Subject: Pick-and-place robot for our assembly cells

Hello,

We build small assembly cells and need a three-axis Cartesian gantry robot to move parts between a conveyor and fixtures. We expect to take 200 a year.

Only one side of the work can carry it. There we have a steel beam, 108 mm wide, with two rows of M6 clearance holes 96 mm apart. The pairs sit at 0, 100, 257, 414 and 514 mm. Two 6 mm dowels sit at 50 and 464 mm in the row away from the work. The space behind the beam is free, down to 75 mm below its top. The bay is 1,000 mm long and 700 mm high above the beam, and the robot must stay inside it at every position. Two people lift it in, so 35 kg at most.

It carries 5 kg, tool included, over at least 400 mm along the beam, 250 mm out from it and 180 mm vertically. We need 500 mm/s horizontally and 250 mm/s vertically, repeating within 0.05 mm. The 5 kg may lower the tool by no more than 0.25 mm at full reach. It must not drop when power fails.

Our tools have four M4 screws, 55 mm apart vertically and 47.5 mm across, and two 4 mm dowels 47.5 mm apart on the horizontal centre line. They need 24 V, six signals and air from a 6 mm hose.

The cells are dusty, and the guides should last 10,000 km on each axis. Greasing must not mean taking covers off. One site is a clean room and wants to draw air out of the axes.

Our cabinet supplies 230 V, for 800 W of rated motor power in total. Its leads end in M12 connectors to IEC 61076-2-101 for signals and -111 for power.

Regards

**Design reasoning**

**One beam, so an arm**

With support on one side only, a bridge on two beams is out. I stack three linear axes: X along the beam, Y as an arm across it, Z upright on the arm. The price is overturning. I budget 10.5 kg for the X carriage with the arm, 6.4 kg for the Y carriage with the Z column, 0.4 kg for the Z slider and 5 kg of payload. At full reach the last three, 116 N, hang 0.42 m from the middle of X. The arm's own 103 N acts at about 0.17 m. Together that is 66 N m on the X guides, all day.

The second load case is the tool running into something. A vertical screw axis pushes hard, and that push acts at the same reach.

On Z, either the column moves or the slider does. A moving column would put motor, brake and body on the vertical drive. I fix the column and move the slider, so the drive lifts 5.4 kg. In return the column's lower end stays 51 mm below the centre of the tool face at its lowest, and tools must reach past it.

**Screws, motors and the length of the bay**

A toothed belt as the main drive would be fast, but its stretch eats into 0.05 mm. Ball screws are stiffer. At 3,000 rpm a 10 mm lead gives 500 mm/s on X and Y, and a 5 mm lead gives 250 mm/s on Z.

At 90 % efficiency, 1.27 N m on X gives about 700 N (2π × 1.27 / 0.010 × 0.9). X moves about 22 kg, so 3 m/s² needs 67 N. Y gets 0.64 N m and 350 N, against 35 N for its 11.8 kg. Z gets 0.64 N m and 720 N, against 53 N of weight. Force alone would allow a smaller motor on X, but X carries everything, and 400 + 200 + 200 W just uses the allowance. The payload turns the Z screw with 53 × 0.005 / 2π = 0.04 N m, and a 1.3 N m spring brake holds it.

An inline motor on X would stand about 193 mm past the bearing block. With the cable loop reaching about 109 mm past the other end of the axis, the robot would then be some 1,013 mm long. I fold the motor back beside the body with a 1:1 belt. The belt case adds 58 mm, and the total is about 880 mm. Y is folded too, with its motor above the root of the arm. Z has height to spare, so its motor stands inline on a jaw coupling rated 7.5 N m, against 1.92 N m peak.

**Guides**

For X I first consider one wide rail with two carriages, which bears 2 × 187 = 374 N m of roll. If the tool is pushed with 1,200 N at 0.428 m, X sees 514 N m, so that fails. Two size 15 rails, 42 mm apart with four carriages, turn 66 N m into 790 N each. With weight and pitch this is about 920 N. With a load factor of 1.5, life is (11.4 / 1.38)³ × 50 = 28,000 km. At the 1,200 N push the worst carriage sees about 8.5 kN, against 17 kN standing.

On Y the wide rail is enough: with a tool 43 mm off the face, 1,200 N at about 0.2 m from it is 240 N m, against 374. Even with all 116 N out there, roll and weight with the load factor come to 1.23 kN a carriage, and life to (7.87 / 1.23)³ × 50 = 13,000 km. Z has one size 12 rail with two carriages 35.5 mm apart. The same tool hangs 84 mm in front of the screw and loads each with 49 × 84 / 35.5 = 116 N, which gives (2.84 / 0.174)³ × 50 = 217,000 km. At 1,200 N it is 2.8 kN, against 3.9 kN standing.

**Keeping the arm from sagging**

The arm body alone would have to hang from a flat plate. I stand a 17 × 87 mm plate on edge behind it instead. On edge it is (87/17)² = 26 times as stiff as lying flat. Loaded with 49 N at 366 mm, such a plate bends by about 0.012 mm. What remains is twist and give in the guides. So the support keeps both faces whole and is lightened by 12 mm bores from below. The 13 mm adapter plate under it has pockets, but stays solid from 34 to 100 mm out, at the root.

**Dust, grease and suction**

Bellows would need room at both ends of every axis. I close each body with a 0.1 mm stainless strip that lies on magnets and rises through the slider under a cap. On a 40 mm radius it sees 193,000 × 0.1 / 80 = 240 N/mm². Z bends it on 35 mm, for 275 N/mm².

Each carriage and nut has a flush grease nipple in the side of the slider. The slider is jogged until a nipple stands behind a rubber-plugged hole in the body. Screw-plugged ports near both ends of each body take the suction lines.

**Making 200 a year**

The bodies are 6063-T6 extrusions, sawn, then milled on the foot, rail seats and ends. One section carries rail seats, strip opening and sensor slots over the full length, which milling from bar would waste metal to make. Sliders, end blocks and plates are milled 6061-T6. The caps have tunnels and ribs inside, and at 200 of each size a year I print them in PA12 rather than pay for moulds. Strips, clamps, flags, brackets and trays are laser-cut, and bent where needed. Bearing retainers and spacers are turned steel.

Each screw's driven end runs in two matched 7000 angular contact bearings, and its far end floats in a 608. Rails, screws, servos, belts, couplings, sensors and chains are bought.

**Cables**

Two closed chains of 25 links carry the Y and Z lines, the tool's cable and its air hose. The X chain's lower run hangs behind the beam, 60 mm below the foot at its lowest screw. All leads end at a panel behind X with eleven M12 connectors, one hose union and an earth stud. Slotted sensors trip at least 5 mm before the rubber bumpers.

**Assembly and service**

Slider, carriages, rails and screw go into the body as one cartridge. The bearing block has no dowels: with the slider run up to it, the screw centres it, and then it is tightened. End blocks, strip, cap and drive follow. The support is bolted to its adapter plate and both to the X slider. Then come Y, Z with its plate, and last the chains and cables. Belts are tensioned by sliding the motor in slots under the belt cover. A plugged hole gives access to the Z coupling.

**Check against the brief**

- Travel: met, with 461, 300 and 200.5 mm between sensor trips.
- Speed: met, 500 and 250 mm/s.
- Motor power: met, 800 W at 230 V.
- Bay: met, about 880 mm long with the chain at its furthest, and 606 mm high. Below the beam's top 60 mm is used.
- Mass: met on paper. My target was 25.5 kg, but the pieces add up to about 29 kg. To be weighed.
- Beam, tool and connector interfaces: met, but for one open question. The tool's socket and hose coupler sit beside the Z column and not on its slider, so the tool's own leads must follow the vertical stroke. Whether the buyer's tools allow this is still to be asked. If not, socket and coupler must move to the slider, on a third cable chain.
- Power failure: met by the Z brake. X and Y are horizontal and have none.
- Guide life: met by calculation, with 28,000 km on X, at least 13,000 on Y and 217,000 on Z, against 10,000. Strip and cable life are to be tested.
- Sag: to be tested. I estimate 0.17 to 0.20 mm, which leaves little margin.
- Repeatability and dust sealing: to be tested.
- Greasing: met.
- Suction: to be tested. The ports are there, but only M4 on X and M3 on Y and Z, so the flow is unproven.
- Cost: not costed.

Three weak spots remain. The Z motor can push with 2,160 N at its peak, but I estimate that the Z slider's thin wings begin to yield from about 1,300 N with a tool 43 mm off the face. The drive's torque limit must therefore be set to 1,200 N at most. That is only 8 % under an estimate and ignores the rotor's inertia in a crash, so the wings must be calculated for both before release, or thickened. Y can push the tool sideways with 1,050 N, 0.1 m from the Z rail. That is 105 N m, but two carriages bear only about 2 × 3,900 × 0.006 = 47. Y needs a torque limit too, or Z a wider rail. And the chain loops stand wider than their bend radius, held open only by the stiffness of the cables. The upper runs may droop, which has to be tried on the first robot. At 206 mm high, where R48 gives 96, the loops call for a larger radius or a support under the upper run.

design.py (build123d, millimetres) builds the pieces and their assembly, and ends with product, the parts list, where each made piece names the folder of its shop programs. Its other words: bodies: what moves as one, the first standing still; joins: how the copies of a body hold; joints: a tree, each at 0 in the pose drawn; stops: copies that meet at the end of a range; loops: pins that close a linkage; couples: gears, screws, belts and cables; cables: drawn only; order: each copy with the way it comes from, and how far; show: about six seconds of the product at work; stands: false if it is held, hung or bolted down; mounted: what a wall, door or bench holds; bends: pressed aside as the other moves; carries: the load of its use; yearly: how many are made in a year; spec: the ratings, loads, sizes and flows of such a product; drives: what moves each axis; tools: tool points with their payload. Part 1 of 3:

FILE: design.py
import math
from collections import defaultdict
from types import SimpleNamespace as Sizes

from build123d import *


EAST, WEST, NORTH, SOUTH, UP, DOWN = (1, 0, 0), (-1, 0, 0), (0, 1, 0), (0, -1, 0), (0, 0, 1), (0, 0, -1)
SIDES = (1, -1)
CUT = Mode.SUBTRACT

# ISO metric screws: pitch, tap drill, clearance hole, counterbore, cap head, key
PITCH = {2: 0.4, 2.5: 0.45, 3: 0.5, 4: 0.7, 5: 0.8, 6: 1, 8: 1.25, 20: 1}  # M20 is fine
CORE = {2.5: 2.05, 3: 2.5, 4: 3.3, 5: 4.2, 6: 5, 8: 6.8, 20: 19}
CLEAR = {2: 2.4, 2.5: 2.9, 3: 3.4, 4: 4.5, 5: 5.5, 6: 6.6, 8: 9}
SINK = {2: 4.2, 3: 6, 4: 8, 5: 9.5, 6: 11}
CAP_HEAD = {2: 3.8, 3: 5.5, 4: 7, 5: 8.5, 6: 10, 8: 13}
KEY = {2: 1.5, 2.5: 2, 3: 2.5, 4: 3, 5: 4, 6: 5, 8: 6}
BUTTON_HEAD = {2.5: (4.7, 1.4), 4: (7.6, 2.2), 5: (9.5, 2.75)}
NUT = {3: (5.5, 2.4), 4: (7, 3.2)}
WASHER = (9, 4.3, 0.8)  # ISO 7089 M4
FLAT_HEAD = 2.24  # ISO 10642: head diameter over thread diameter
LEAD_IN = 0.5
SHAFT_PLAY = 0.04  # comes off each spigot

# Profile rails, tapped from below, and their carriages, which take grease through a lip on top of either end cap.
# A carriage bears 17 kN standing on the first rail, 12.3 kN or 187 N m of roll on the second, 3.9 kN on the third
RAIL_15 = Sizes(series="15, low", width=15, height=15, waist=11, top=24, gap=4.3, wide=34, long=61.4, steel=39.4, holes=(26, 26), bolt=4, deep=5, lips=(25, 4),
                screw=5, pitch=60, thread=8, kn=11.4, grams=140, per_mm=1.45)
RAIL_WIDE = Sizes(series="miniature wide 30, long, with dowel hole", width=30, height=9, waist=28, top=15, gap=3, wide=50, long=68.5, steel=53.8, holes=(35, 35), bolt=4, deep=4.5, lips=(30.5, 12.5),
                  screw=5, pitch=40, thread=6.5, kn=7.87, grams=167, per_mm=1.98)
RAIL_12 = Sizes(series="miniature 12, standard", width=12, height=8, waist=10, top=13, gap=3, wide=27, long=34.7, steel=21.7, holes=(15, 20), bolt=3, deep=3.5, lips=(14, 10),
                screw=4, pitch=25, thread=6, kn=2.84, grams=34, per_mm=0.65)
RAIL_END, END_CAP_DROP, GREASE_LIP = 2, 2, (5, 1.5)

# Ball nuts. long goes into the slider, and out stands before it. The ends of the screws are ground to order
NUT_16 = Sizes(screw=16, d=28, long=47, out=10, flange=(48, 40, 58), holes=(15, 13.5), sunk=4.3, bolt_length=12, passage=19, style="flange to order", grams=241)
NUT_12 = Sizes(screw=12, d=24, long=38.5, out=10, flange=(40, 30, 40), holes=tuple(Vector(16, 0).rotate(Axis.Z, 30))[:2], sunk=0, bolt_length=16, passage=15,
               style="flanged nut 24 x 48.5, shrunk-on collar", grams=160)
NUT_NOSE = Sizes(screw=12, d=25.5, long=10, out=29, flange=None, nose=20, passage=14, style="nut 25.5 x 39 with nose M20x1, shrunk-on collar", grams=100)
NUT_BOLT, NUT_FEED = 4, 6  # a flanged nut takes its grease so far behind the flange
BUMPER, SMALL_BUMPER = Sizes(piece="Bumper", d=30, bore=23), Sizes(piece="Small bumper", d=24, bore=18)
BUMPER_THICK, BUMPER_SUNK = 5, 1

# The three actuators. In each, x runs from the driven end of the body to its idle end, z rises from its base, and sizes across are halves.
X = Sizes(
    name="X", frame=Plane((0, 691, 0), x_dir=SOUTH, z_dir=UP).location, length=670, end=21, block=20, square=0,
    foot=55, top=39, shoulder=50, height=85, groove=12.5, strip=33, slider=346,
    end_screw=5, end_screw_length=25, end_holes=(46, (10, 41)), clamp_holes=20.6, port=4, port_length=6, port_z=57,
    foot_screw=6, foot_row=48, foot_holes=(33, 133, 290, 447, 547),
    side=(38, 55), side_length=77, table=20, pad=(18, 14), pad_pitch=67, pad_row=45, pad_screw=8, pad_pin=6,
    cap=106.5, crease=80, cap_width=57, nose=48, cap_holes=(33.5, 45),
    sensor_side=1, brackets=((160, -1), (592, 1)), flag_at=31, flag_blade=(-5, 8),
    axis=56, slot=29, wall=5, bays=((41.5, 46),), floor=4, chamber=(43.7, 52.5, 15, 36), pins=(21, 4.5), foot_pins=(83, 497), grease=(300, 56),  # inside of the body
    rail=RAIL_15, rails=(-21, 21), seat=9, rail_screw=12, carriages=(-52, 52), nut=NUT_16, bumper=BUMPER, lead=10, kn=10.8,  # guide and screw
    core=(-91, 84), core_width=24, sole_width=38, sole_thick=5.5, sole_screw=10, datum=(-72, 72, -4, 4), neck=24, bridge_at=0, bridge=33, lap=3, wing=14, ramp=24, bend=40,  # slider and strip under the cap
    motor_side=-1, motor=105, watts=400, torque=1.27, brake=False, motor_grams=1700, thrust=700, speed=500,  # servo
    centres=100, belt=15, case=(-31, 146, -53, 41), case_depth=43, case_inset=5)  # belt drive
Y = Sizes(
    name="Y", frame=Plane((35, 351, 170), x_dir=EAST, z_dir=SOUTH).location, length=464, end=16, block=16, square=35,
    foot=35, top=25, shoulder=27, height=63, groove=4.5, strip=19.5, slider=172,
    end_screw=4, end_screw_length=20, end_holes=(29, (8, 21.5)), clamp_holes=11, port=3, port_length=4, port_z=36,
    foot_screw=5, foot_row=29, foot_holes=(73, 173, 312, 412),
    side=(22, 34), side_length=47, table=17, pad=(14, 10), pad_pitch=38, pad_row=29, pad_screw=5, pad_pin=5,
    cap=80, crease=56, cap_width=36, nose=26, cap_holes=(19, 28),
    sensor_side=-1, brackets=((62, 1), (393, 1)), flag_at=0, flag_blade=(-5, 26),
    axis=35, slot=15.2, wall=4, bays=((22, 33), (25.5, 23)), floor=4.5, chamber=None, pins=(29, 14.75), foot_pins=(95, 270), grease=(215, 35),  # inside of the body
    rail=RAIL_WIDE, rails=(0,), seat=6.5, rail_screw=8, carriages=(-34.5, 34.5), nut=NUT_12, bumper=SMALL_BUMPER, lead=10, kn=6.3,  # guide and screw
    core=(-69, 67), core_width=18, sole_width=21.5, sole_thick=6, sole_screw=10, datum=None, neck=13.5, bridge_at=0, bridge=29, lap=3, wing=8, ramp=23, bend=40,  # slider and strip under the cap
    motor_side=1, motor=80, watts=200, torque=0.64, brake=False, motor_grams=1180, thrust=350, speed=500,  # ratings
    centres=75, belt=9, case=(-38, 107, -35, 35), case_depth=30, case_inset=3.5)  # belt
Z = Sizes(
    name="Z", frame=Plane((207, 254, 391), x_dir=DOWN, z_dir=SOUTH).location, length=329, end=13, block=14.5, square=30,
    foot=29, top=21, shoulder=27, height=54, groove=4.5, strip=15.5, slider=171,
    end_screw=4, end_screw_length=16, end_holes=(23.5, (7, 20)), clamp_holes=7, port=3, port_length=5, port_z=37,
    foot_screw=4, foot_row=25, foot_holes=(91, 171, 251),
    side=(17, 27.5), side_length=37.5, table=17, pad=(11.5, 7.5), pad_pitch=27.5, pad_row=23.75, pad_screw=4, pad_pin=4,
    cap=60, crease=38, cap_width=29.5, nose=24, cap_holes=(15, 22.5),
    sensor_side=1, brackets=((64.5, 1), (277, 1)), flag_at=1, flag_blade=(-6, 6),
    axis=30, slot=11, wall=5, bays=((19, 19),), floor=4.5, chamber=None, pins=(23.5, 13.5), foot_pins=(111, 231), grease=(150, 34),  # inside of the body
    rail=RAIL_12, rails=(0,), seat=6, rail_screw=8, carriages=(-24, 11.5), nut=NUT_NOSE, bumper=SMALL_BUMPER, lead=5, kn=7.9,  # guide and screw
    # Core and hump lie toward the motor, so that the cap runs down over the strip's clamp and the flag reaches the lower sensor
    core=(-52.5, 29), core_width=15, sole_width=15, sole_thick=17, sole_screw=20, datum=(-30, 23, -15, -13.5), neck=10, bridge_at=-19.5, bridge=18, lap=1.5, wing=7, ramp=27, bend=35,
    motor_side=-1, motor=113, watts=200, torque=0.64, brake=True, motor_grams=1600, thrust=720, speed=250,  # ratings
    centres=0)

# Bodies
LIP, LEDGE, RAIL_GROOVE = 10.5, 2, 1
RAIL_PLAY = (0.1, 0.6)  # the first rail is located by its seat; a second one floats in its own, and follows its carriages
RAIL_SINK = {4: (8, 2.5), 5: (10, 3)}  # for the button heads of the rail's screws
ROOT, BODY_EDGE, GROOVE = 2, 0.6, 0.6
T_SLOT = Sizes(drop=5.5, mouth=3.3, lip=1.5, wide=5.8, deep=5.1)  # takes DIN 562 M3 square nuts
SQUARE_NUT = (5.5, 1.8)
MAGNET = (3, 1)
PORT_AT = 7
GREASE = Sizes(nipple=4, long=4, channel=2.5, port=6, head=(8, 0.8), access=12)
PIN, PIN_SLOT, PIN_LENGTH = 4, 2, {3: 8, 4: 12, 5: 14, 6: 16}  # dowels
MOUNT_PIN, CARRIAGE_PIN, CARRIAGE_PIN_ROW = 6, 3, 13
PIN_FIT = 0.02  # their holes are reamed so much under in one piece, and over in the other
SIDE_HOLE_Z = 7  # in the foot of X
BLIND_FOOT_HOLES = (33, 247)  # two more pairs in the foot of Y

# End blocks and bearings
BLOCK_ROOT, SLOT_ENTRY = 3, 6.5
BLOCK_LIFT = 0.5  # the blocks of X end above its foot, so that only the body bears on the user's beam
BLOCK_POCKETS = Sizes(end=((-38, 38, 11, 37), (18, 34, 41, 70), (-34, -18, 41, 70)), bearing=((-38, 38, 10, 28),), floor=5, r=6)  # lighten the blocks of X
TONGUE = (12, 8)  # takes the clamp screws
FIXED = Sizes(bore=10, d=26, wide=8, ring=15.1, floor=-10.5, shoulder=21)  # two matched 7000 bearings, back to back, which the locknut preloads; from the outer face of the block
COLLAR, PASSAGE, HEAD_POCKET = (14, 5), 5, (9, 2.5)  # the inner rings' shoulder on a 12 mm screw; room round a screw and for the heads on its nut
FLOATING = Sizes(bore=8, d=22, wide=7, ring=12.5, at=1.5, pocket=11.5)  # 608 bearing
BOSS, BOSS_HEIGHT = 40, 5
RETAINER = Sizes(d=39.5, thick=4, bore=14.5, relief=0.5, circle=33)
SPACER, SPACER_BORE, SPACER_EDGE, LOCKNUT = (14, 5), 10.1, 0.3, (16, 8)
STACK = FIXED.floor + 2 * FIXED.wide
DRIVE_END, DRIVE_FROM, DRIVE_FLAT = 8, 19, 0.8
CIRCLIP = Sizes(groove=7.6, slot=0.9, thick=0.8, lug=3.2, back=1.5, eye=1.2, ear=2.4, gap=1.8)  # DIN 471

# Sliders, caps and strips
RIDE, CORE_DROP, NECK_DROP, WING_FILLET, PAD_HEIGHT, DATUM = 1, 11.2, 4, 5.5, 3.5, 2.5
MIDDLE_PAD = Sizes(long=26, screw=6, off=6)  # on X a screw beside the dowel ties the adapter plate down over each wing
CAP_DROP, CAP_STEP, CAP_NOSE, CAP_PLAY, CAP_TUNNEL, CAP_RECESS = 0.5, 0.8, 10, 0.3, (8.5, 4.8), (22, 0.6)
RIB = Sizes(at=1.5, wide=3, tip=0.7)  # from the foot of the hump
STRIP, STRIP_OVER = 0.1, 1  # its hump inside the cap bends the strip with 240 N/mm2 on X and Y and 275 on Z
DEFLECTOR_PLAY = 0.1
DEFLECTOR_SCREW = (6, 3.5)
CLAMP = (12, 1.5)

# Limit sensors
BRACKET = Sizes(long=70, thick=1.5, top=-2, shelf=-21, out=26, screws=30)
SENSOR = Sizes(out=17, fork=21, wide=13.6, thick=6.5, high=20, slot=5, slot_floor=11, ear=8, ear_thick=3, holes=3.5, plug=37, lead_z=4)
FLAG = Sizes(thick=1, top=9.5, screws=2.5, screw_z=6.5, step=1.5, neck=-1, tip=-8, corner=1, room=2)

# Servo motors: 60 mm flange, 50 mm pilot, four M5 on a 70 mm circle, 14 x 30 shaft
SERVO = Sizes(half=30, flange=6.5, corner=3, holes=24.75, pilot=50, pilot_height=3, shaft=14, shaft_length=30, flat=18.5, flute=5, cap=57, cap_height=16, cap_plate=3.5, window=16, seam=74)
TIE_HEADS = ((5.5, 8.5, 7), (4.8, 5.5, 1), (3, 5, 3.5))  # head, and diameter and depth of its recess: rear bell, encoder cap, flange
PLUG = Sizes(long=25, wide=15, high=9, screws=9.5, seat=4, nose=3, insert=(12, 8, 3))
SHAFT_KEY = Sizes(wide=5, long=20, sunk=3, back=12, hub=2.3, edge=0.3)  # DIN 6885 A, its middle so far back from the shaft's end
SCREW_KEY = Sizes(wide=2, long=18, sunk=1.2, back=10, hub=1, edge=0.16)

# Belt drives: HTD 5M
BELT = Sizes(pitch=5, back=1.168, land=0.572, tooth=((0.58, 1.942), (1.069, 1.608), (1.436, 0.969), (1.8, 0)))
PULLEY = Sizes(teeth=20, d=30.69, deep=2.16, mouth=3.25, bottom=3.05, round=1.48, flange=36, rim=1.5, hub=8, screw_hub=20, motor_hub=26)
BELT_PLATE, PLATE_HOLES, PLATE_SEAT = 15, 22, 8
PLATE_POCKETS = Sizes(places=((-15, 130, -48, -33), (30, 59, -29, 35)), floor=4, r=6)  # lighten the plate of X
TENSION = Sizes(thick=5, corner=4.5, bore=38, floor=8.5, slack=7.5, pull=1)  # the slack lets the belt over a flange
CASE_WALL, CASE_CORNER, CASE_SEAT, CASE_NOTCH = 3, 16, 24, 7

# Coupling of Z
HOUSING, HOUSING_HOLES, HOUSING_SEAT, MOTOR_PLATE, SPIGOT = 58, (24, 13), 42, 13.5, 2
ACCESS = Sizes(d=12, z=30, off=4.5, thick=4, bore=10, notch=(3, 1.5), turn=8)  # turned so far, the coupling shows its screw
COUPLING = Sizes(d=32, at=23.5, hub=12, jaws=11, bore=15, slit=1, screws=(8.5, 11))

# Plates between the actuators
ADAPTER = Sizes(thick=13, half=57, long=77, arm=(-50, 23), reach=361, fillet=20, screws=(-22, 25, 57, 90, 215, 335), pin=5, pins=(8, 295),
                pockets=((-34, 34, -69, -18), (-34, 34, 32, 69), (100, 205, -44, 2), (212, 355, -45, 5)), pocket_deep=10)  # its underside
SUPPORT = Sizes(thick=17, start=-30, high=87)
SUPPORT_BORES = Sizes(d=12, deep=80, at=(120, 141, 155, 169, 183, 227, 241, 255, 269, 322))  # lighten it from below, and leave both faces whole to bear the arm's twist
SUPPORT_RECESS = Sizes(end=Y.frame.position.X + 3, low=10, deep=1.5, r=8)  # behind the bearing block and belt case of Y, so that only its body bears on the support
CROSS = Sizes(thick=17, half=46.5, low=-62.5, high=141.5, spare=(37, 133), seat=11.5, bracket=(22, 68), pockets=((-22, 22), (70, 132)), pocket_half=17, pocket_deep=11)

# Cable chains: 25 closed links each, which turn by up to 33 degrees. The loop stands wider than their bend radius: the cables' stiffness holds it open
LINK = Sizes(pitch=27.3, radius=48, back=0.5, half=25, r=21, hub=15, cheek=2.4, play=0.2, pin=10, horn=7, lid=2, window=(12, 14.4, 4.5, 6), latch=(9.3, 17, 1.6))
LINK.bend = 2 * math.degrees(math.asin(LINK.pitch / 2 / LINK.radius))
LINK.trim = LINK.r * math.tan(math.radians(LINK.bend / 2)) + LINK.play  # a cheek is cut back by this inside the loop
HEADINGS = [0] * 10 + [24, 47, 47, 60, 75, 98, 128]  # how far each link has turned down from the upper run
HEADINGS += [128, 135, 150, 175] + [180] * 4
CHAIN_END = Sizes(long=48, high=21.5, foot=3.5, start=23, holes=(35, 12), screws=(10, 12))
MOVING_END = Sizes(half=27.5, top=22, recess=16.5, eye=12, trap=10, trap_play=0.2)  # its nut traps
RELIEF = Sizes(thick=8, squeeze=0.5, slit=0.4, corner=1)  # grips the cables in each end of a chain
LANES = {  # across the chain, toward its outside, and diameter of the cable
    "Y power": (13.5, 10, 6), "Z power": (4.5, 10, 6), "Tool": (-4.5, 10, 5.5), "Air": (-13.5, 10, 6), "Y encoder": (9, 0, 5.5), "Z encoder": (-9, 0, 5.5),
    "Earth": (16, -10, 4.5), "Y inner sensor": (9.2, -10, 3), "Y outer sensor": (3.3, -10, 3), "Z upper sensor": (-3.3, -10, 3), "Z lower sensor": (-9.2, -10, 3), "Z brake": (-16, -10, 4)}
CLIP = Sizes(long=10, wide=8, base=1, axis=2.6, bore=3.2, hoop=5.2, pitch=3)  # for the sensor cables
P_CLIP = Sizes(d=12, wide=10, thick=1.2, gap=0.2, bend=1, hole=4.4, screw=14, end=19)  # for the motor cables and the tool's lines
P_CLIP_AT = Sizes(belt_plate=72, housing=25, cross=(97, 125))  # their screws, along these pieces
X_CHAIN, Y_CHAIN = Vector(-87, 385.5, 174), Vector(130.5, 400, 316.5)  # first pivots

# Chain trays and brackets
SHEET, BRACE = 2.5, 5  # trays; brackets and panel
BEND = {SHEET: 2.5, BRACE: 8}  # inner radius
X_TRAY = Sizes(start=80, end=330, out=-117, top=12, screws=(120, 290))
X_BRACKET = Sizes(start=378, end=436, out=-115, screws=(384, 399))
Y_TRAY = Sizes(start=114, end=414, out=430, top=135, rim=117, cheek=(156, 170, 20), screws=(195, 280, 350), screw_z=127)
Y_BRACKET = Sizes(flange=(165, 245), top=246, floor=210, upright=(106, 169), back=373, shelf=(75, 153), out=428)
PANEL = Sizes(face=472, leg=521, out=-190, low=1, high=80, screws=(493, 511), screw_z=(SIDE_HOLE_Z, 43), first=-100, pitch=25, play=0.2, stud=(-80, 54),
              rows={16: ("Y power", "Z power", "Tool", "X encoder"), 41: ("Y encoder", "Z encoder", "Air", "X power"), 66: ("X sensors", "Y sensors", "Z sensors", "Z brake")})
# M12 connectors with pins, IEC 61076-2-101 and -111; the live side has the sleeves. Each goes in from behind, moulded to its finished lead
SOCKET = Sizes(thread=16, pitch=1.5, flat=7, neck=4, flange=(20, 4), tail=(14, 10), mate=12, barrel=10, bore=10, cup=8.3, deep=9, pin=6, nut=(19, 2.8))
SIGNAL_PINS, POWER_PINS = [(2.75, 7, 0.8), (0, 1, 0.8)], [(2.6, 4, 1.5)]  # circle, count, diameter
UNION = Sizes(thread=14, pitch=1, neck=16, flange=(17, 10), collet=(11, 2), hose=6, grip=14, bore=4, nut=(17, 4))  # leads the tool's air through the panel
TOOL_END = Sizes(back=7.5, front=20, nut=(14.5, 12), coupler=26.5)  # socket and hose coupler beside Z, from the middle of their clips
EARTH = Sizes(body=(412, 380), support=(7.5, 57), support_z=22, cross=(-37, 85), washer=(8, 4.3, 0.5))  # M4 earth points
RING_TERMINAL_HOLE = 4.3  # hole in the ring
RING_TERMINAL_B = 9.5  # ring's outer diameter
RING_TERMINAL_T = 1  # ring thickness
RING_TERMINAL_F = 8.3  # from the stud's axis to the sleeve
RING_TERMINAL_H = 13.5  # sleeve length
RING_TERMINAL_BARREL = 5.6  # barrel's outer diameter; its bore is BARREL - 2 T
RING_TERMINAL_BARRELL = 6.2  # barrel length
RING_TERMINAL_SLEEVE = 6.6  # sleeve diameter before crimping

for m in (X, Y, Z):
    m.room = m.top - m.wall
    m.sole = m.seat + m.rail.top
    m.crest, m.rise = m.bridge + m.lap, m.wing + STRIP_OVER
    m.hump = m.crest + m.rise / math.tan(math.radians(m.ramp))
    m.flag_half = -m.flag_blade[0]
    m.stops = (BUMPER_THICK - BUMPER_SUNK + m.nut.out - m.core[0], m.length - BUMPER_THICK + BUMPER_SUNK - m.core[1])
    count = int((m.length - 20) // m.rail.pitch) + 1
    m.rail_holes = [m.length / 2 + (k - (count - 1) / 2) * m.rail.pitch for k in range(count)]
    m.drive = Plane((-m.block, 0, m.axis), x_dir=(0, m.motor_side, 0), z_dir=WEST).location  # outer face of the bearing block, x toward the motor
    m.shaft_end = DRIVE_FROM + m.belt + 2 + 2 * PULLEY.rim + PULLEY.hub if m.centres else COUPLING.at + COUPLING.hub

TABLE = (X.frame * Pos(X.slider, 0, X.height + X.table)).position  # origin of the adapter plate
ARM = Vector(0, Y.frame.position.Y, TABLE.Z + ADAPTER.thick)  # origin of the support
WRIST = (Y.frame * Pos(Y.slider, 0, Y.height + Y.table)).position  # origin of the cross plate


# Features

HOLES = []  # the hole table of the piece last built


def corners(a, b, z=0):
    return [(i * a, j * b, z) for i in SIDES for j in SIDES]


def block(x0, x1, y0, y1, z0, z1, mode=Mode.ADD):
    with Locations((min(x0, x1), min(y0, y1), min(z0, z1))):
        Box(abs(x1 - x0), abs(y1 - y0), abs(z1 - z0), align=Align.MIN, mode=mode)


def disc(d, z0, z1, at=(0, 0), mode=Mode.ADD):
    with Locations((*at, (z0 + z1) / 2)):
        Cylinder(d / 2, abs(z1 - z0), mode=mode)


def outline(points):
    """A closed sketch; a point (u, v, r) is a rounded corner."""
    with BuildSketch() as sketch:
        Polygon(*[p[:2] for p in points], align=None)
        for r in sorted({p[2] for p in points if len(p) == 3}):
            fillet([sketch.vertices().sort_by_distance(p[:2])[0] for p in points if p[2:] == (r,)], r)
    return sketch.sketch


def both_halves(points):
    return points + [(-p[0], *p[1:]) for p in reversed(points)]


def rectangle(u0, u1, v0, v1, r):
    return outline([(u0, v0, r), (u1, v0, r), (u1, v1, r), (u0, v1, r)])


def circle(d):
    with BuildSketch() as sketch:
        Circle(d / 2)
    return sketch.sketch


def along_x(sketch, x0, x1, mode=Mode.ADD):
    extrude(Plane.YZ.offset(x0) * sketch, amount=x1 - x0, dir=EAST, mode=mode)


def along_y(sketch, y0, y1, mode=Mode.ADD):
    extrude(Plane.XZ.offset(-y0) * sketch, amount=y1 - y0, dir=NORTH, mode=mode)


def along_z(sketch, z0, z1, mode=Mode.ADD):
    extrude(Plane.XY.offset(z0) * sketch, amount=z1 - z0, dir=UP, mode=mode)


def turned(profile, mode=Mode.ADD):
    revolve(Plane.XZ * outline(profile), Axis.Z, mode=mode)


def hexagon(flats, z0, z1, mode=Mode.ADD):
    with BuildSketch() as sketch:
        RegularPolygon(flats / 2, 6, major_radius=False)
    along_z(sketch.sketch, z0, z1, mode)


def bent(line, thick, radius):
    """The section of a sheet whose middle follows line."""
    points = [Vector(p) for p in line]
    normals = [(b - a).normalized().rotate(Axis.Z, 90) for a, b in zip(points, points[1:])]
    faces = []
    for side in SIDES:
        face = []
        for p, n0, n1 in zip(points, normals[:1] + normals, normals + normals[-1:]):
            q, turn = p + (n0 + n1) * (side * thick / 2 / (1 + n0.dot(n1))), side * n0.cross(n1).Z
            face.append((q.X, q.Y) if abs(turn) < 1e-6 else (q.X, q.Y, radius if turn > 0 else radius + thick))
        faces.append(face)
    return outline(faces[0] + faces[1][::-1])


def drilled(points, out, d, depth, through=False, mouth=0, kind="drill"):
    """Holes at points of a face that looks along out; mouth: diameter of their 90 degree countersink."""
    HOLES.extend(Sizes(kind=kind, at=Vector(p), out=Vector(out), d=d, depth=depth, through=through, mouth=mouth) for p in points)
    below = (Align.CENTER, Align.CENTER, Align.MAX)
    with Locations(*[Plane(p, z_dir=out) for p in points]):
        Cylinder(d / 2, depth, align=below, mode=CUT)
        if mouth:
            Cone(d / 2, mouth / 2, (mouth - d) / 2, align=below, mode=CUT)


def tapped(points, out, size, depth, through=False, mouth=0, core=0):
    """core: length of a tap drill hole that runs right through."""
    drilled(points, out, CORE[size], core or (depth if through else depth + 2 * PITCH[size]), through or core > 0)
    drilled(points, out, size, depth, through, mouth, "tap")


def counterbored(points, out, size, thick, sunk, head=0):
    drilled(points, out, CLEAR[size], thick, True)
    drilled(points, out, head or SINK[size], sunk, kind="sink")


def reamed(points, out, d, fit=-PIN_FIT, short=1):
    """Holes for half a dowel; the reamer stops short of the drill."""
    depth = PIN_LENGTH[d] / 2 + 0.5
    drilled(points, out, round(d - 0.2, 1), depth + short)
    drilled(points, out, round(d + fit, 2), depth, mouth=d + 0.6, kind="ream")


def located(points, out, d):
    """A dowel hole, and in line with it a slot for the second dowel."""
    first, second = (Vector(p) for p in points)
    reamed([first], out, d, PIN_FIT)
    with BuildSketch(Plane(second, x_dir=second - first, z_dir=out)) as slot:
        SlotCenterToCenter(PIN_SLOT, d + PIN_FIT)
    extrude(slot.sketch, amount=-PIN_LENGTH[d] / 2 - 0.5, mode=CUT)


def bored(point, out, d, depth, through=False):
    drilled([point], out, d, depth, through, d + 2 * LEAD_IN, "bore")


# Actuator bodies and their ends

def body_section(m):
    """Outline and chambers of the extrusion, as a sketch in (y, z)."""
    h, e, t = m.height, BODY_EDGE, T_SLOT
    mid, ledge = h - t.drop, m.rail.width / 2 + LEDGE
    outside = [(m.foot, 0, e), (m.foot, m.groove - GROOVE), (m.foot - GROOVE, m.groove), (m.foot, m.groove + GROOVE), (m.foot, m.shoulder, e), (m.top, m.shoulder, ROOT)]
    slot = [(m.top, -t.mouth / 2), (m.top - t.lip, -t.mouth / 2), (m.top - t.lip, -t.wide / 2), (m.top - t.deep, -t.wide / 2)]
    outside += [(y, mid + z) for y, z in slot] + [(y, mid - z) for y, z in reversed(slot)] + [(m.top, h, e)]
    rebate = m.slot + MAGNET[0] + 0.2
    inside = [(rebate, h), (rebate, h - MAGNET[1]), (m.slot, h - MAGNET[1]), (m.slot, h - LIP, e), (m.room, h - LIP, e)]
    for wide, z in m.bays:
        narrow = inside[-1][0]
        inside += [(y, z, min(1, 0.4 * (wide - narrow))) for y in (narrow, wide)]
    row, crown = m.rails[-1], m.seat + RAIL_GROOVE
    inside += [(wide, m.floor, 1), (row + ledge, m.floor, 1), (row + ledge, crown, e)] + ([(row - ledge, crown, e), (row - ledge, m.floor, 1)] if row else [])
    chambers = [[(s * y, z, 1) for y, z in ((y0, z0), (y1, z0), (y1, z1), (y0, z1))] for y0, y1, z0, z1 in filter(None, [m.chamber]) for s in SIDES]
    return outline(both_halves(outside + inside)) - [outline(c) for c in chambers] if chambers else outline(both_halves(outside + inside))


def end_holes(m, x):
    return [(x, s * m.end_holes[0], z) for s in SIDES for z in m.end_holes[1]]


def end_pins(m, x):
    return [(x, s * m.pins[0], m.pins[1]) for s in SIDES]


def ports(m):
    return [(x, m.top, m.port_z) for x in (PORT_AT, m.length - PORT_AT)]


def foot_holes(m, along=None):
    return [(x, s * m.foot_row, 0) for x in along or m.foot_holes for s in SIDES]


def foot_pins(m):
    return [(x, -m.foot_row, 0) for x in m.foot_pins]


def outlets(m):
    """Where the slider's sole meets the inner grease lip of each carriage."""
    along, across = m.rail.lips
    return [(x + s * along, y - math.copysign(across, y), m.sole) for x, s in zip(m.carriages, SIDES) for y in m.rails]


def grease_sides(m):
    return sorted({math.copysign(1, y) for _, y, _ in outlets(m)})


def make_body(m):
    with BuildPart() as body:
        along_x(body_section(m), 0, m.length)
        for y, play in zip(m.rails, RAIL_PLAY):  # seats of the rails, milled true to the foot
            block(0, m.length, y - (m.rail.width + play) / 2, y + (m.rail.width + play) / 2, m.seat, m.seat + RAIL_GROOVE, CUT)
        head, sunk = RAIL_SINK[m.rail.screw]
        counterbored([(x, y, 0) for x in m.rail_holes for y in m.rails], DOWN, m.rail.screw, m.seat, sunk, head)
        tapped(foot_holes(m), DOWN, m.foot_screw, m.chamber[2] if m.chamber else 2.5 * m.foot_screw, bool(m.chamber), core=m.shoulder)
        if m is Y:
            tapped(foot_holes(m, BLIND_FOOT_HOLES), DOWN, m.foot_screw, 2.5 * m.foot_screw)
        for x, out in ((0, WEST), (m.length, EAST)):
            tapped(end_holes(m, x), out, m.end_screw, 2.5 * m.end_screw + 1)
        reamed(end_pins(m, m.length), EAST, PIN, short=0)
        tapped(ports(m), NORTH, m.port, m.wall, True, FLAT_HEAD * m.port)  # plugged finger-tight; in a clean room they take a suction line
        for s in grease_sides(m):  # the slider is jogged to bring each of its nipples behind this hole
            drilled([(m.grease[0], s * m.top, m.grease[1])], (0, s, 0), GREASE.port, m.wall, True)
        if m is X:
            side = [(y, SIDE_HOLE_Z) for y in (*X_TRAY.screws, *EARTH.body)] + [(y, z) for y in PANEL.screws for z in PANEL.screw_z]
            tapped([(m.frame.position.Y - y, -m.foot, z) for y, z in side], SOUTH, 4, 9)
            reamed(foot_pins(m), DOWN, MOUNT_PIN, 0)  # H7, for the dowels of the user's beam
        else:
            reamed(foot_pins(m), DOWN, PIN)
    return body.part


def block_outline(m):
    return outline(both_halves([(m.foot, BLOCK_LIFT if m is X else 0, 1), (m.foot, m.shoulder, 1), (m.top, m.shoulder, BLOCK_ROOT), (m.top, m.height, 1)]))


def clamp_holes(m, x, z):
    return [(x, s * m.clamp_holes, z) for s in SIDES]


def block_inside(m, way, bumper):
    """What both end blocks turn to the body: the tongue and the bumper's recess."""
    block(0, way * TONGUE[0], 0.2 - m.slot, m.slot - 0.2, m.height - TONGUE[1], m.height)
    tapped(clamp_holes(m, way * TONGUE[0] / 2, m.height), UP, 4, TONGUE[1], True)
    drilled([(0, 0, m.axis)], (way, 0, 0), bumper.d + 0.2, BUMPER_SUNK, kind="pocket")


def make_end_block(m):
    with BuildPart() as end:
        along_x(block_outline(m), 0, m.end)
        block_inside(m, -1, BUMPER)
        located(end_pins(m, 0), WEST, PIN)
        for pocket in BLOCK_POCKETS.end if m is X else ():
            along_x(rectangle(*pocket, BLOCK_POCKETS.r), 0, m.end - BLOCK_POCKETS.floor, CUT)
        bored((BUMPER_SUNK, 0, m.axis), WEST, FLOATING.d, FLOATING.pocket - BUMPER_SUNK)
        mid = m.height - T_SLOT.drop
        for s in SIDES:  # ways into the T-slots
            along_x(rectangle(s * (m.top - T_SLOT.deep), s * (m.top + 5), mid - T_SLOT.wide / 2, mid + T_SLOT.wide / 2, 2.2), 0, SLOT_ENTRY, CUT)
        counterbored(end_holes(m, m.end), EAST, m.end_screw, m.end, m.end_screw + 1.5)
    return end.part


def retainer_holes(z):
    return corners(RETAINER.circle / 8**0.5, RETAINER.circle / 8**0.5, z)


def drive_holes(m, z):
    return corners(PLATE_HOLES, PLATE_HOLES, z) if m.centres else corners(*HOUSING_HOLES[::-1], z)


def moved(place, points):
    return [(place * Pos(p)).position for p in points]


def nut_holes(m, x):
    return [(x, y, m.axis + z) for y, z, _ in corners(*m.nut.holes)]


def make_bearing_block(m):
    """It has no dowels: with the slider run up to it, the screw centres it on the nut, and then it is tightened."""
    with BuildPart() as boss:
        r = (BOSS - SHAFT_PLAY) / 2
        turned([(0, 0), (r, 0), (r, BOSS_HEIGHT - LEAD_IN), (r - LEAD_IN, BOSS_HEIGHT), (0, BOSS_HEIGHT)])
    with BuildPart() as end:
        along_x(rectangle(m.case[0] if m.centres else -m.square, m.square, 0, 2 * m.square, 1 if m.centres else SERVO.corner) if m.square else block_outline(m), -m.block, 0)
        add(m.drive * boss.part)
        block_inside(m, 1, m.bumper)
        for pocket in BLOCK_POCKETS.bearing if m is X else ():
            along_x(rectangle(*pocket, BLOCK_POCKETS.r), BLOCK_POCKETS.floor - m.block, 0, CUT)
        if m.nut.flange and not m.nut.sunk:
            drilled(nut_holes(m, 0), EAST, *HEAD_POCKET, kind="sink")
        mouth = (-m.block - BOSS_HEIGHT, 0, m.axis)
        drilled([mouth], WEST, m.nut.screw + PASSAGE, m.block + BOSS_HEIGHT - BUMPER_SUNK, True, kind="pocket")
        drilled([mouth], WEST, FIXED.shoulder, BOSS_HEIGHT - FIXED.floor + RETAINER.relief, kind="pocket")
        bored(mouth, WEST, FIXED.d, BOSS_HEIGHT - FIXED.floor)
        tapped(moved(m.drive, retainer_holes(BOSS_HEIGHT)), WEST, 3, 7)
        tapped(moved(m.drive, drive_holes(m, 0)), WEST, 5 if m.centres else 4, 9.5)
        counterbored(end_holes(m, -m.block), WEST, m.end_screw, m.block, m.end_screw + 1.5)
    return end.part


def make_bearing_retainer():
    r, t, bore, relief = RETAINER.d / 2, RETAINER.thick, RETAINER.bore / 2, FIXED.shoulder / 2
    with BuildPart() as retainer:
        turned([(relief, 0), (r, 0), (r, t - LEAD_IN), (r - LEAD_IN, t), (bore, t), (bore, RETAINER.relief), (relief, RETAINER.relief)])
        drilled(retainer_holes(t), UP, CLEAR[3], t, True)
    return retainer.part


def make_spacer():
    bore, r, t, e = SPACER_BORE / 2, SPACER[0] / 2, SPACER[1], SPACER_EDGE
    with BuildPart() as spacer:
        turned([(bore, 0), (r, 0), (r, t - e), (r - e, t), (bore + e, t), (bore, t - e)])
    return spacer.part


# Sliders. Their origin lies under the middle of the table, on the base of the body.

def carriage_holes(m, z):
    along, across = m.rail.holes
    return [(x + u, y + v, z) for x in m.carriages for y in m.rails for u, v, _ in corners(along / 2, across / 2)]


def pad_holes(m):
    return corners(m.pad_pitch, m.pad_row, m.height + m.table)


def middle_pads(m, x=0):
    return [(x, s * m.pad_row, m.height + m.table) for s in SIDES]


def pad_pins(m):
    return middle_pads(m, -MIDDLE_PAD.off if m is X else 0)


def pads(m, play, z0, z1, mode):
    for x, y, _ in pad_holes(m) + middle_pads(m):
        long = MIDDLE_PAD.long if m is X and x == 0 else m.pad[0]
        block(x - long / 2 - play, x + long / 2 + play, y - m.pad[1] / 2 - play, y + m.pad[1] / 2 + play, z0, z1, mode)


def flag_holes(m, out=0):
    return [(m.flag_at + s * FLAG.screws, m.sensor_side * (m.side[1] + out), m.height + FLAG.screw_z) for s in SIDES]


def carriage_pins(m):
    return [(x, CARRIAGE_PIN_ROW, m.sole) for x in m.carriages]


def nipples(m):
    """One for each carriage and one for the nut, in the sides of the core: place, side, and depth of the hole behind it."""
    feed = m.core[0] + (NUT_FEED if m.nut.flange else m.nut.long + GREASE.nipple + 0.5)
    ends = [(x, y) for x, y, _ in outlets(m)] + [(feed, 3 - m.nut.passage / 2)]
    return [((x, math.copysign(m.core_width, y), m.grease[1]), (0, math.copysign(1, y), 0), m.core_width - abs(y) + GREASE.channel / 2 + 0.3) for x, y in ends]


def wing_end(m, way):
    """One end of the plate that joins the cheeks under the strip: notched between them, or flush with them."""
    (inner, outer), end, edge = m.side, way * m.side_length, m.bridge_at + way * m.bridge
    half = [(end, outer)] + [(end, inner), (edge, inner, WING_FILLET)] * (edge != end)
    return half + [(p[0], -p[1], *p[2:]) for p in reversed(half)]


def deflector_holes(m, z):
    return [(m.bridge_at + s * (m.bridge + DEFLECTOR_SCREW[0]), 0, m.height - NECK_DROP + z) for s in SIDES]


def make_slider(m):
    h, (x0, x1), (inner, outer) = m.height, m.core, m.side
    table, seat, nut, bolt = h + m.table, m.sole + m.sole_thick, m.nut, m.rail.bolt
    with BuildPart() as slider:
        block(x0, x1, -m.core_width, m.core_width, m.sole, h - CORE_DROP)
        block(x0, x1, -m.sole_width, m.sole_width, m.sole, seat)
        if m.datum:  # the carriages are pushed against this shoulder while their screws are tightened
            block(*m.datum, m.sole - DATUM, m.sole)
        else:  # wider than the sole, each sits on a dowel
            reamed(carriage_pins(m), DOWN, CARRIAGE_PIN)
        block(max(x0, m.bridge_at - m.hump), min(x1, m.bridge_at + m.hump), -m.neck, m.neck, h - CORE_DROP, h - NECK_DROP)
        block(m.bridge_at - m.bridge, m.bridge_at + m.bridge, -m.neck, m.neck, h - NECK_DROP, h + RIDE)
        along_z(outline(wing_end(m, 1) + wing_end(m, -1)[::-1]), h + RIDE, h + m.wing)
        for s in SIDES:  # the strip passes between these two cheeks
            block(-m.side_length, m.side_length, s * inner, s * outer, h + m.wing, table - PAD_HEIGHT)
        pads(m, 0, table - PAD_HEIGHT, table, Mode.ADD)
        drilled([(x0, 0, m.axis)], WEST, nut.passage, x1 - x0, True)
        if nut.flange:
            bored((x0, 0, m.axis), WEST, nut.d, nut.long + 0.5)
            tapped(nut_holes(m, x0), WEST, NUT_BOLT, 2 * NUT_BOLT + 1)
        else:  # the nut's nose is screwed in up to its shoulder, with thread lock
            block(x0, x0 + nut.long + 0.5, -m.core_width, m.core_width, m.sole - DATUM, m.sole)
            tapped([(x0, 0, m.axis)], WEST, nut.nose, nut.long + 1.5)
            drilled([(x0, 0, m.axis)], WEST, nut.nose, LEAD_IN, mouth=nut.nose + 2 * LEAD_IN, kind="chamfer")
        drilled(carriage_holes(m, m.sole), DOWN, CLEAR[bolt], m.sole_thick, True)
        drilled([p for p in carriage_holes(m, h + m.wing) if abs(p[1]) < m.core_width], UP, CAP_HEAD[bolt] + 0.5, h + m.wing - seat, kind="sink")
        drilled(outlets(m), DOWN, GREASE.channel, m.grease[1] - m.sole)
        for at, out, depth in nipples(m):
            drilled([at], out, GREASE.nipple - 0.2, depth)
            drilled([at], out, GREASE.nipple - PIN_FIT, GREASE.long + 0.2, kind="ream")
        deep = m.table - RIDE < 2.5 * m.pad_screw
        tapped(pad_holes(m), UP, m.pad_screw, m.table - RIDE if deep else 2 * m.pad_screw + 0.5, deep)
        reamed(pad_pins(m), UP, m.pad_pin, 0 if m is Z else -PIN_FIT)  # on Z: H7 for the dowels of the tool
        if m is X:
            tapped(middle_pads(m, MIDDLE_PAD.off), UP, MIDDLE_PAD.screw, m.table - RIDE, True)
        tapped(corners(*m.cap_holes, table - PAD_HEIGHT), UP, 3, 6)
        tapped(deflector_holes(m, 0), UP, 3, 5.5)
        tapped(flag_holes(m), (0, m.sensor_side, 0), 2.5, 5)
    return slider.part


def make_slider_cap(m):
    h, w = m.height, m.cap_width
    low, top, ceiling, bevel = h + RIDE, h + m.table - CAP_DROP, h + m.table - PAD_HEIGHT, (m.cap_width - m.nose) / 2

    def section(half, high, edge):
        return outline(both_halves([(half, low), (half, high - edge), (half - edge, high)]))

    with BuildPart() as cap:
        along_x(section(w, top, 0.6), -m.crease, m.crease)
        for s in SIDES:
            loft([Plane.YZ.offset(s * m.crease) * section(w, top - CAP_STEP, bevel), Plane.YZ.offset(s * m.cap) * section(m.nose, h + CAP_NOSE, bevel)], ruled=True)
        long, wide, way = m.side_length + CAP_PLAY, m.side[1] + CAP_PLAY, m.strip + 1
        block(-long, long, -wide, wide, low, ceiling, CUT)
        block(-m.crease + 1, m.crease - 1, -way, way, low, ceiling, CUT)
        along_y(outline(both_halves([(m.cap, low), (m.cap, h + CAP_TUNNEL[1]), (m.crease - 1, h + CAP_TUNNEL[0])])), -way, way, CUT)
        pads(m, CAP_PLAY, ceiling, top, CUT)
        for s in SIDES:  # ribs that press the strip back onto its magnets
            x0, x1 = (m.bridge_at + s * (m.hump + RIB.at + x) for x in (0, RIB.wide))
            tip, root = h + RIB.tip, ceiling if abs(x0) < m.crease else h + CAP_TUNNEL[0]
            along_y(outline([(x0, root), (x0, tip, 1.4), (x1, tip, 1.4), (x1, root)]), 1 - m.strip, m.strip - 1)
        side, notch, (long, deep) = m.sensor_side, m.flag_half + FLAG.room, CAP_RECESS
        block(m.flag_at - notch, m.flag_at + notch, side * m.side[1], side * w, low, h + FLAG.top + 1, CUT)
        along_y(rectangle(m.flag_at - long / 2, m.flag_at + long / 2, low + 1.5, h + FLAG.top + 2, 4), side * (w - deep), side * w, CUT)
        drilled(corners(*m.cap_holes, top), UP, CLEAR[3], top - ceiling, True, FLAT_HEAD * 3)
    return cap.part


def make_deflector(m):
    """Lifts the strip over the slider. Its origin lies on the neck, against the bridge."""
    top, long = NECK_DROP + m.rise - DEFLECTOR_PLAY, m.hump - m.bridge
    with BuildPart() as deflector:
        along_y(outline([(-long, 0), (long, 0), (long, NECK_DROP - DEFLECTOR_PLAY), (m.lap, top, m.bend), (-long, top)]), -m.neck, m.neck)
        block(-long, 0, -m.neck, m.neck, 0, top, CUT)
        counterbored([(DEFLECTOR_SCREW[0], 0, top)], UP, 3, top, top - DEFLECTOR_SCREW[1], SINK[3] + 0.3)
    return deflector.part


def strip_line(m):
    at = m.slider + m.bridge_at
    hump = [(at - m.hump, 0), (at - m.crest, m.rise), (at + m.crest, m.rise), (at + m.hump, 0)]
    return [(x, z + STRIP / 2) for x, z in [(0, 0), *hump, (m.length, 0)]]


def make_strip(m):
    with BuildPart() as strip:
        along_y(bent(strip_line(m), STRIP, m.bend), -m.strip, m.strip)
        drilled([p for x in (CLAMP[0] / 2, m.length - CLAMP[0] / 2) for p in clamp_holes(m, x, STRIP)], UP, CLEAR[4], STRIP, True)
    return strip.part


def make_strip_clamp(m):
    with BuildPart() as clamp:
        along_z(rectangle(-CLAMP[0] / 2, CLAMP[0] / 2, -m.strip, m.strip, 1.5), 0, CLAMP[1])
        drilled(clamp_holes(m, 0, CLAMP[1]), UP, CLEAR[4], CLAMP[1], True)
    return clamp.part


# Limit switches

BRACKET_LINE = [(BRACKET.thick / 2, BRACKET.top), (BRACKET.thick / 2, BRACKET.shelf - BRACKET.thick / 2), (BRACKET.out, BRACKET.shelf - BRACKET.thick / 2)]


def make_sensor_bracket():
    """Its origin lies on the upper edge of the body's side."""
    with BuildPart() as bracket:
        along_x(bent(BRACKET_LINE, BRACKET.thick, BRACKET.thick), -BRACKET.long / 2, BRACKET.long / 2)
        drilled([(s * BRACKET.screws, BRACKET.thick, -T_SLOT.drop) for s in SIDES], NORTH, CLEAR[3], BRACKET.thick, True)
        drilled([(x, SENSOR.out + y, BRACKET.shelf) for x, y, _ in corners(SENSOR.fork + SENSOR.ear, SENSOR.holes)], UP, CLEAR[3], BRACKET.thick, True)
    return bracket.part


def flag_line(m):
    near, far = FLAG.thick / 2, m.top + SENSOR.out - m.side[1]
    line = [(near, FLAG.top), (near, FLAG.step), (far, FLAG.step), (far, FLAG.tip)] if far > SENSOR.slot / 2 else [(near, FLAG.top), (near, FLAG.tip)]
    return [(m.sensor_side * y, z) for y, z in line]


def make_flag(m):
    """Its origin lies on the slider's cheek, level with the top of the body."""
    half, end, r = m.flag_half, m.flag_blade[1], FLAG.corner
    with BuildPart() as flag:
        along_x(bent(flag_line(m), FLAG.thick, FLAG.thick), -half, end)
        blade = [(-half, FLAG.tip, r), (end, FLAG.tip, r)] + [(end, FLAG.neck, r), (half, FLAG.neck)] * (end > half)
        along_y(outline([(-half, FLAG.top, r), *blade, (half, FLAG.top, r)]), -SENSOR.out, SENSOR.out, Mode.INTERSECT)
        drilled([(s * FLAG.screws, m.sensor_side * FLAG.thick, FLAG.screw_z) for s in SIDES], (0, m.sensor_side, 0), CLEAR[2.5], FLAG.thick, True)
    return flag.part


# Belt drives and coupling. Their origin lies on the screw's axis, and z points away from the body.

def motor_holes(z, x=0):
    return [(x + u, v, z) for u, v, _ in corners(SERVO.holes, SERVO.holes)]


def case_holes(m, z):
    (x0, x1, y0, y1), inset = m.case, m.case_inset
    return [(x, y, z) for x in (x0 + inset, x1 - inset) for y in (y1 - inset, y0 + inset)]


BELT_CLIP = (P_CLIP_AT.belt_plate, Y.case[3], TENSION.floor / 2)
HOUSING_CLIP = (0, -SERVO.half, P_CLIP_AT.housing)


def make_belt_plate(m):
    near, far, reach = m.centres - TENSION.slack, m.centres + TENSION.pull, SERVO.holes + TENSION.corner + 0.3
    with BuildPart() as plate:
        along_z(rectangle(*m.case, 1), 0, BELT_PLATE)
        along_z(rectangle(near - reach, far + reach, -reach, reach, TENSION.corner + 0.3), TENSION.floor, BELT_PLATE, CUT)
        with BuildSketch():  # the motor slides in slots to tension the belt
            with Locations(((near + far) / 2, 0)):
                SlotCenterToCenter(far - near, SERVO.pilot + 0.2)
            with Locations(*motor_holes(0, (near + far) / 2)):
                SlotCenterToCenter(far - near, CLEAR[5])
        extrude(amount=BELT_PLATE, mode=CUT)
        bored((0, 0, 0), DOWN, BOSS, BELT_PLATE, True)
        counterbored(drive_holes(m, BELT_PLATE), UP, 5, BELT_PLATE, BELT_PLATE - PLATE_SEAT)
        tapped(case_holes(m, BELT_PLATE), UP, 3, 7.5)
        if m is X:
            for pocket in PLATE_POCKETS.places:
                along_z(rectangle(*pocket, PLATE_POCKETS.r), PLATE_POCKETS.floor, BELT_PLATE, CUT)
        else:
            tapped([BELT_CLIP], NORTH, 4, m.case[3] - SERVO.pilot / 2, True)
    return plate.part


def make_belt_cover(m):
    (x0, x1, y0, y1), deep = m.case, m.case_depth
    with BuildPart() as cover:
        along_z(rectangle(*m.case, 1), 0, deep)
        along_z(rectangle(x0 + CASE_WALL, x1 - CASE_WALL, y0 + CASE_WALL, y1 - CASE_WALL, CASE_CORNER), 0, deep - CASE_WALL, CUT)
        if m.case_inset < SINK[3] / 2 + 1:  # the heads lie in notches at the corners
            for x, y, _ in case_holes(m, 0):
                u, v = math.copysign(1, x), math.copysign(1, y)
                along_z(rectangle(x - u * m.case_inset, x + u * CASE_NOTCH, y - v * m.case_inset, y + v * CASE_NOTCH, 3.2), CASE_SEAT, deep, CUT)
            drilled(case_holes(m, CASE_SEAT), UP, CLEAR[3], CASE_SEAT, True)
        else:
            counterbored(case_holes(m, deep), UP, 3, deep, deep - CASE_SEAT)
    return cover.part


def make_tension_plate():
    half = SERVO.holes + TENSION.corner
    with BuildPart() as plate:
        along_z(rectangle(-half, half, -half, half, TENSION.corner), 0, TENSION.thick)
        disc(TENSION.bore, 0, TENSION.thick, mode=CUT)
        tapped(motor_holes(TENSION.thick), UP, 5, TENSION.thick, True)
    return plate.part


def servo_square():
    return rectangle(-SERVO.half, SERVO.half, -SERVO.half, SERVO.half, SERVO.corner)

def make_coupling_housing():
    with BuildPart() as housing:
        along_z(servo_square(), 0, HOUSING)
        bored((0, 0, 0), DOWN, BOSS, HOUSING, True)
        drilled([(0, 0, HOUSING)], UP, BOSS, LEAD_IN, mouth=BOSS + 2 * LEAD_IN, kind="chamfer")
        drilled(drive_holes(Z, 0), DOWN, CLEAR[4], HOUSING_SEAT, True)
        drilled(drive_holes(Z, HOUSING), UP, SINK[4], HOUSING - HOUSING_SEAT, kind="sink")
        tapped(motor_holes(HOUSING), UP, 5, 11.5)
        drilled([(-SERVO.half, -ACCESS.off, ACCESS.z)], WEST, ACCESS.bore, SERVO.half - BOSS / 2 + 3, True)
        drilled([(-SERVO.half, -ACCESS.off, ACCESS.z)], WEST, ACCESS.d, ACCESS.thick, kind="sink")  # seat of the plug
        tapped([HOUSING_CLIP], SOUTH, 4, SERVO.half - BOSS / 2 + 0.2, True)
    return housing.part


def make_motor_plate():
    r = (BOSS - SHAFT_PLAY) / 2
    with BuildPart() as plate:
        along_z(servo_square(), 0, MOTOR_PLATE)
        turned([(0, 0), (r, 0), (r, LEAD_IN - SPIGOT), (r - LEAD_IN, -SPIGOT), (0, -SPIGOT)])
        drilled([(0, 0, MOTOR_PLATE)], UP, COUPLING.d + 3, MOTOR_PLATE + SPIGOT, True, kind="pocket")
        bored((0, 0, MOTOR_PLATE), UP, SERVO.pilot, SERVO.pilot_height + 1)
        drilled(motor_holes(MOTOR_PLATE), UP, CLEAR[5], MOTOR_PLATE, True)
    return plate.part


# Plates between the actuators

SUPPORT_ROW = ARM.Y + SUPPORT.thick / 2 - TABLE.Y
SUPPORT_HOLES = [p for p in moved(Pos(-ARM) * Y.frame, foot_holes(Y, Y.foot_holes + BLIND_FOOT_HOLES)) if p.X < ADAPTER.reach]
CROSS_HOLES = moved(Pos(-WRIST) * Z.frame, foot_holes(Z))
SUPPORT_PINS, CROSS_PINS = moved(Pos(-ARM) * Y.frame, foot_pins(Y)), moved(Pos(-WRIST) * Z.frame, foot_pins(Z))
TABLE_PINS, WRIST_PINS = [(s * X.pad_row, MIDDLE_PAD.off, 0) for s in SIDES], [(0, 0, s * Y.pad_row) for s in SIDES]
TABLE_SCREWS = [(s * X.pad_row, -MIDDLE_PAD.off, ADAPTER.thick) for s in SIDES]
ADAPTER_PINS = [(x, SUPPORT_ROW, ADAPTER.thick) for x in ADAPTER.pins]
X_BRACKET_Z = TABLE.Z + ADAPTER.thick / 2
SUPPORT_EARTH = [(x, SUPPORT.thick, EARTH.support_z) for x in EARTH.support]
CROSS_EARTH, CROSS_CLIPS = (EARTH.cross[0], 0, EARTH.cross[1]), [(-CROSS.half, -CROSS.thick / 2, z) for z in P_CLIP_AT.cross]


def make_adapter_plate():
    a, (front, back) = ADAPTER, ADAPTER.arm
    with BuildPart() as plate:
        along_z(outline([(-a.half, -a.long, 1), (a.half, -a.long, 1), (a.half, front, a.fillet), (a.reach, front, 1), (a.reach, back, 1),
                         (a.half, back, a.fillet), (a.half, a.long, 1), (-a.half, a.long, 1)]), 0, a.thick)
        for pocket in a.pockets:
            along_z(rectangle(*pocket, 8), 0, a.pocket_deep, CUT)
        drilled(corners(X.pad_row, X.pad_pitch), DOWN, CLEAR[X.pad_screw], a.thick, True)
        located(TABLE_PINS, DOWN, X.pad_pin)
        counterbored(TABLE_SCREWS, UP, MIDDLE_PAD.screw, a.thick, a.thick / 2)
        counterbored([(x, SUPPORT_ROW, 0) for x in a.screws], DOWN, 6, a.thick, a.thick / 2)
        located(ADAPTER_PINS, UP, a.pin)
        tapped([(-a.half, y - TABLE.Y, a.thick / 2) for y in X_BRACKET.screws], WEST, 4, 9)
        port = (Pos(-TABLE) * Y.frame * Pos(Y.grease[0], 0, Y.grease[1])).position
        drilled([(port.X, port.Y, a.thick)], UP, GREASE.access, a.thick - a.pocket_deep, True)  # lets the grease gun up to the port of Y
    return plate.part


def make_support():
    s, recess = SUPPORT, SUPPORT_RECESS
    with BuildPart() as support:
        along_y(rectangle(s.start, ADAPTER.reach, 0, s.high, 1), 0, s.thick)
        along_y(outline([(s.start, recess.low), (recess.end, recess.low, recess.r), (recess.end, s.high), (s.start, s.high)]), 0, recess.deep, CUT)
        drilled([(x, s.thick / 2, 0) for x in SUPPORT_BORES.at], DOWN, SUPPORT_BORES.d, SUPPORT_BORES.deep)
        counterbored([(p.X, s.thick, p.Z) for p in SUPPORT_HOLES], NORTH, Y.foot_screw, s.thick, Y.foot_screw + 1)
        located(SUPPORT_PINS, SOUTH, PIN)
        tapped([(x, s.thick / 2, 0) for x in ADAPTER.screws], DOWN, 6, 15)
        reamed([(x, s.thick / 2, 0) for x in ADAPTER.pins], DOWN, ADAPTER.pin)
        tapped([(x, s.thick, Y_TRAY.screw_z - ARM.Z) for x in Y_TRAY.screws] + SUPPORT_EARTH, NORTH, 4, 9)
    return support.part


def make_cross_plate():
    c = CROSS
    with BuildPart() as plate:
        block(-c.half, c.half, -c.thick, 0, c.low, c.high)
        for z0, z1 in c.pockets:  # under the body of Z
            along_y(rectangle(-c.pocket_half, c.pocket_half, z0, z1, 8), -c.thick, c.pocket_deep - c.thick, CUT)
        counterbored([(x, -c.thick, z) for x, z, _ in corners(Y.pad_pitch, Y.pad_row)], SOUTH, Y.pad_screw, c.thick, c.thick - c.seat, SINK[6])
        located(WRIST_PINS, NORTH, Y.pad_pin)
        counterbored([(p.X, 0, p.Z) for p in CROSS_HOLES], NORTH, Z.foot_screw, c.thick, Z.foot_screw + 1)
        located(CROSS_PINS, SOUTH, PIN)
        tapped([(s * c.spare[0], -c.thick, c.spare[1]) for s in SIDES], SOUTH, 6, c.thick, True)
        tapped([(s * c.bracket[0], 0, c.bracket[1]) for s in SIDES] + [CROSS_EARTH], NORTH, 4, 9)
        tapped(CROSS_CLIPS, WEST, 4, 8)
    return plate.part


# Trays and brackets of the chains. They keep the robot's directions; each line is the middle of the sheet.

def pivots(start):
    """Where each link of a chain starts, and last where its fixed end lies."""
    places, at = [], Vector()
    for heading in HEADINGS + [180]:
        places.append(start * Pos(at) * Rot(0, heading, 0))
        at += Vector(LINK.pitch, 0, 0).rotate(Axis.Y, heading)
    return places


X_PIVOTS, Y_PIVOTS = pivots(Pos(X_CHAIN) * Rot(0, 0, -90)), pivots(Pos(Y_CHAIN))
HALF, MID = SHEET / 2, BRACE / 2
X_TRAY_Z, X_SHELF_Z = X_PIVOTS[-1].position.Z - CHAIN_END.high, X_CHAIN.Z - CHAIN_END.high
Y_TRAY_Z, Y_SHELF_Z = Y_PIVOTS[-1].position.Z - CHAIN_END.high, Y_CHAIN.Z - CHAIN_END.high
BACK = ARM.Y + SUPPORT.thick
X_TRAY_LINE = [(-X.foot - HALF, X_TRAY.top), (-X.foot - HALF, X_TRAY_Z - HALF), (X_TRAY.out, X_TRAY_Z - HALF)]
X_BRACKET_LINE = [(-ADAPTER.half - MID, TABLE.Z), (-ADAPTER.half - MID, X_SHELF_Z - MID), (X_BRACKET.out, X_SHELF_Z - MID)]
Y_TRAY_LINE = [(BACK + HALF, Y_TRAY.top), (BACK + HALF, Y_TRAY_Z - HALF), (Y_TRAY.out, Y_TRAY_Z - HALF), (Y_TRAY.out, Y_TRAY.cheek[1])]
Y_BRACKET_LINE = [(WRIST.Y + MID, Y_BRACKET.top), (WRIST.Y + MID, Y_BRACKET.floor), (Y_BRACKET.back, Y_BRACKET.floor), (Y_BRACKET.back, Y_SHELF_Z - MID), (Y_BRACKET.out, Y_SHELF_Z - MID)]
PANEL_LINE = [(-X.foot - MID, PANEL.leg), (-X.foot - MID, PANEL.face - MID), (PANEL.out, PANEL.face - MID)]
X_TRAY_SCREWS = [(-X.foot - SHEET, y, SIDE_HOLE_Z) for y in X_TRAY.screws]
X_BRACKET_SCREWS = [(-ADAPTER.half - BRACE, y, X_BRACKET_Z) for y in X_BRACKET.screws]
Y_TRAY_SCREWS = [(x, BACK + SHEET, Y_TRAY.screw_z) for x in Y_TRAY.screws]
Y_BRACKET_SCREWS = [(WRIST.X + s * CROSS.bracket[0], WRIST.Y + BRACE, WRIST.Z + CROSS.bracket[1]) for s in SIDES]
PANEL_SCREWS = [(-X.foot - BRACE, y, z) for y in PANEL.screws for z in PANEL.screw_z]
PANEL_HOLES = {lead: Vector(PANEL.first - k * PANEL.pitch, PANEL.face, z) for z, row in PANEL.rows.items() for k, lead in enumerate(row)}
EARTH_STUD = Vector(PANEL.stud[0], PANEL.face, PANEL.stud[1])


def chain_holes(way, z):
    """The screws of a chain's moving (-1) or fixed (1) end, z from its middle toward its foot."""
    return [(way * CHAIN_END.holes[0], s * CHAIN_END.holes[1], way * z) for s in SIDES]


def make_x_tray():
    with BuildPart() as tray:
        along_y(bent(X_TRAY_LINE, SHEET, BEND[SHEET]), X_TRAY.start, X_TRAY.end)
        drilled(X_TRAY_SCREWS, WEST, CLEAR[4], SHEET, True)
        drilled(moved(X_PIVOTS[-1], chain_holes(1, CHAIN_END.high)), UP, CLEAR[4], SHEET, True)
    return tray.part


def make_x_bracket():
    with BuildPart() as bracket:
        along_y(bent(X_BRACKET_LINE, BRACE, BEND[BRACE]), X_BRACKET.start, X_BRACKET.end)
        drilled(X_BRACKET_SCREWS, WEST, CLEAR[4], BRACE, True)
        drilled(moved(X_PIVOTS[0], chain_holes(-1, CHAIN_END.high)), UP, CLEAR[4], BRACE, True)
    return bracket.part


def make_y_tray():
    x, top, r = Y_TRAY.cheek
    with BuildPart() as tray:
        along_x(bent(Y_TRAY_LINE, SHEET, BEND[SHEET]), Y_TRAY.start, Y_TRAY.end)
        beyond = [(x - 2 * r, top + 1), (x - 2 * r, top), (x, top, r), (x, Y_TRAY.rim, 3), (Y_TRAY.end, Y_TRAY.rim), (Y_TRAY.end, top + 1)]
        along_y(outline(beyond), Y_TRAY.out - HALF, Y_TRAY.out + HALF, CUT)  # the rim is low but for a cheek that guides the cables
        drilled(Y_TRAY_SCREWS, NORTH, CLEAR[4], SHEET, True)
        drilled(moved(Y_PIVOTS[-1], chain_holes(1, CHAIN_END.high)), UP, CLEAR[4], SHEET, True)
    return tray.part


def make_y_bracket():
    b, margin = Y_BRACKET, BRACE + BEND[BRACE] + 0.5
    with BuildPart() as bracket:
        along_x(bent(Y_BRACKET_LINE, BRACE, BEND[BRACE]), b.shelf[0], b.flange[1])
        low, high, near, far = b.floor + margin, Y_SHELF_Z - margin, WRIST.Y + margin, b.back - margin
        along_z(outline([(b.shelf[0], WRIST.Y), (b.flange[0], WRIST.Y), (b.flange[0], near), (b.upright[0], far), (b.shelf[0], far)]), b.floor - BRACE, b.top, CUT)
        along_z(outline([(b.flange[1], near), (b.upright[1], far), (b.flange[1], far)]), b.floor - BRACE, b.top, CUT)
        along_y(outline([(b.shelf[0], b.floor - BRACE), (b.upright[0], b.floor - BRACE), (b.upright[0], low), (b.shelf[0], high)]), far, b.out, CUT)
        along_y(outline([(b.flange[1], b.floor - BRACE), (b.upright[1], b.floor - BRACE), (b.upright[1], low), (b.shelf[1], high), (b.shelf[1], Y_SHELF_Z), (b.flange[1], Y_SHELF_Z)]), far, b.out, CUT)
        drilled(Y_BRACKET_SCREWS, NORTH, CLEAR[4], BRACE, True)
        drilled(moved(Y_PIVOTS[0], chain_holes(-1, CHAIN_END.high)), UP, CLEAR[4], BRACE, True)
    return bracket.part


def socket_neck(play):
    """A flat keeps the connector from turning."""
    r = (SOCKET.thread + play) / 2
    return circle(2 * r) & outline(both_halves([(r + 1, -r - 1), (r + 1, SOCKET.flat + play / 2)]))
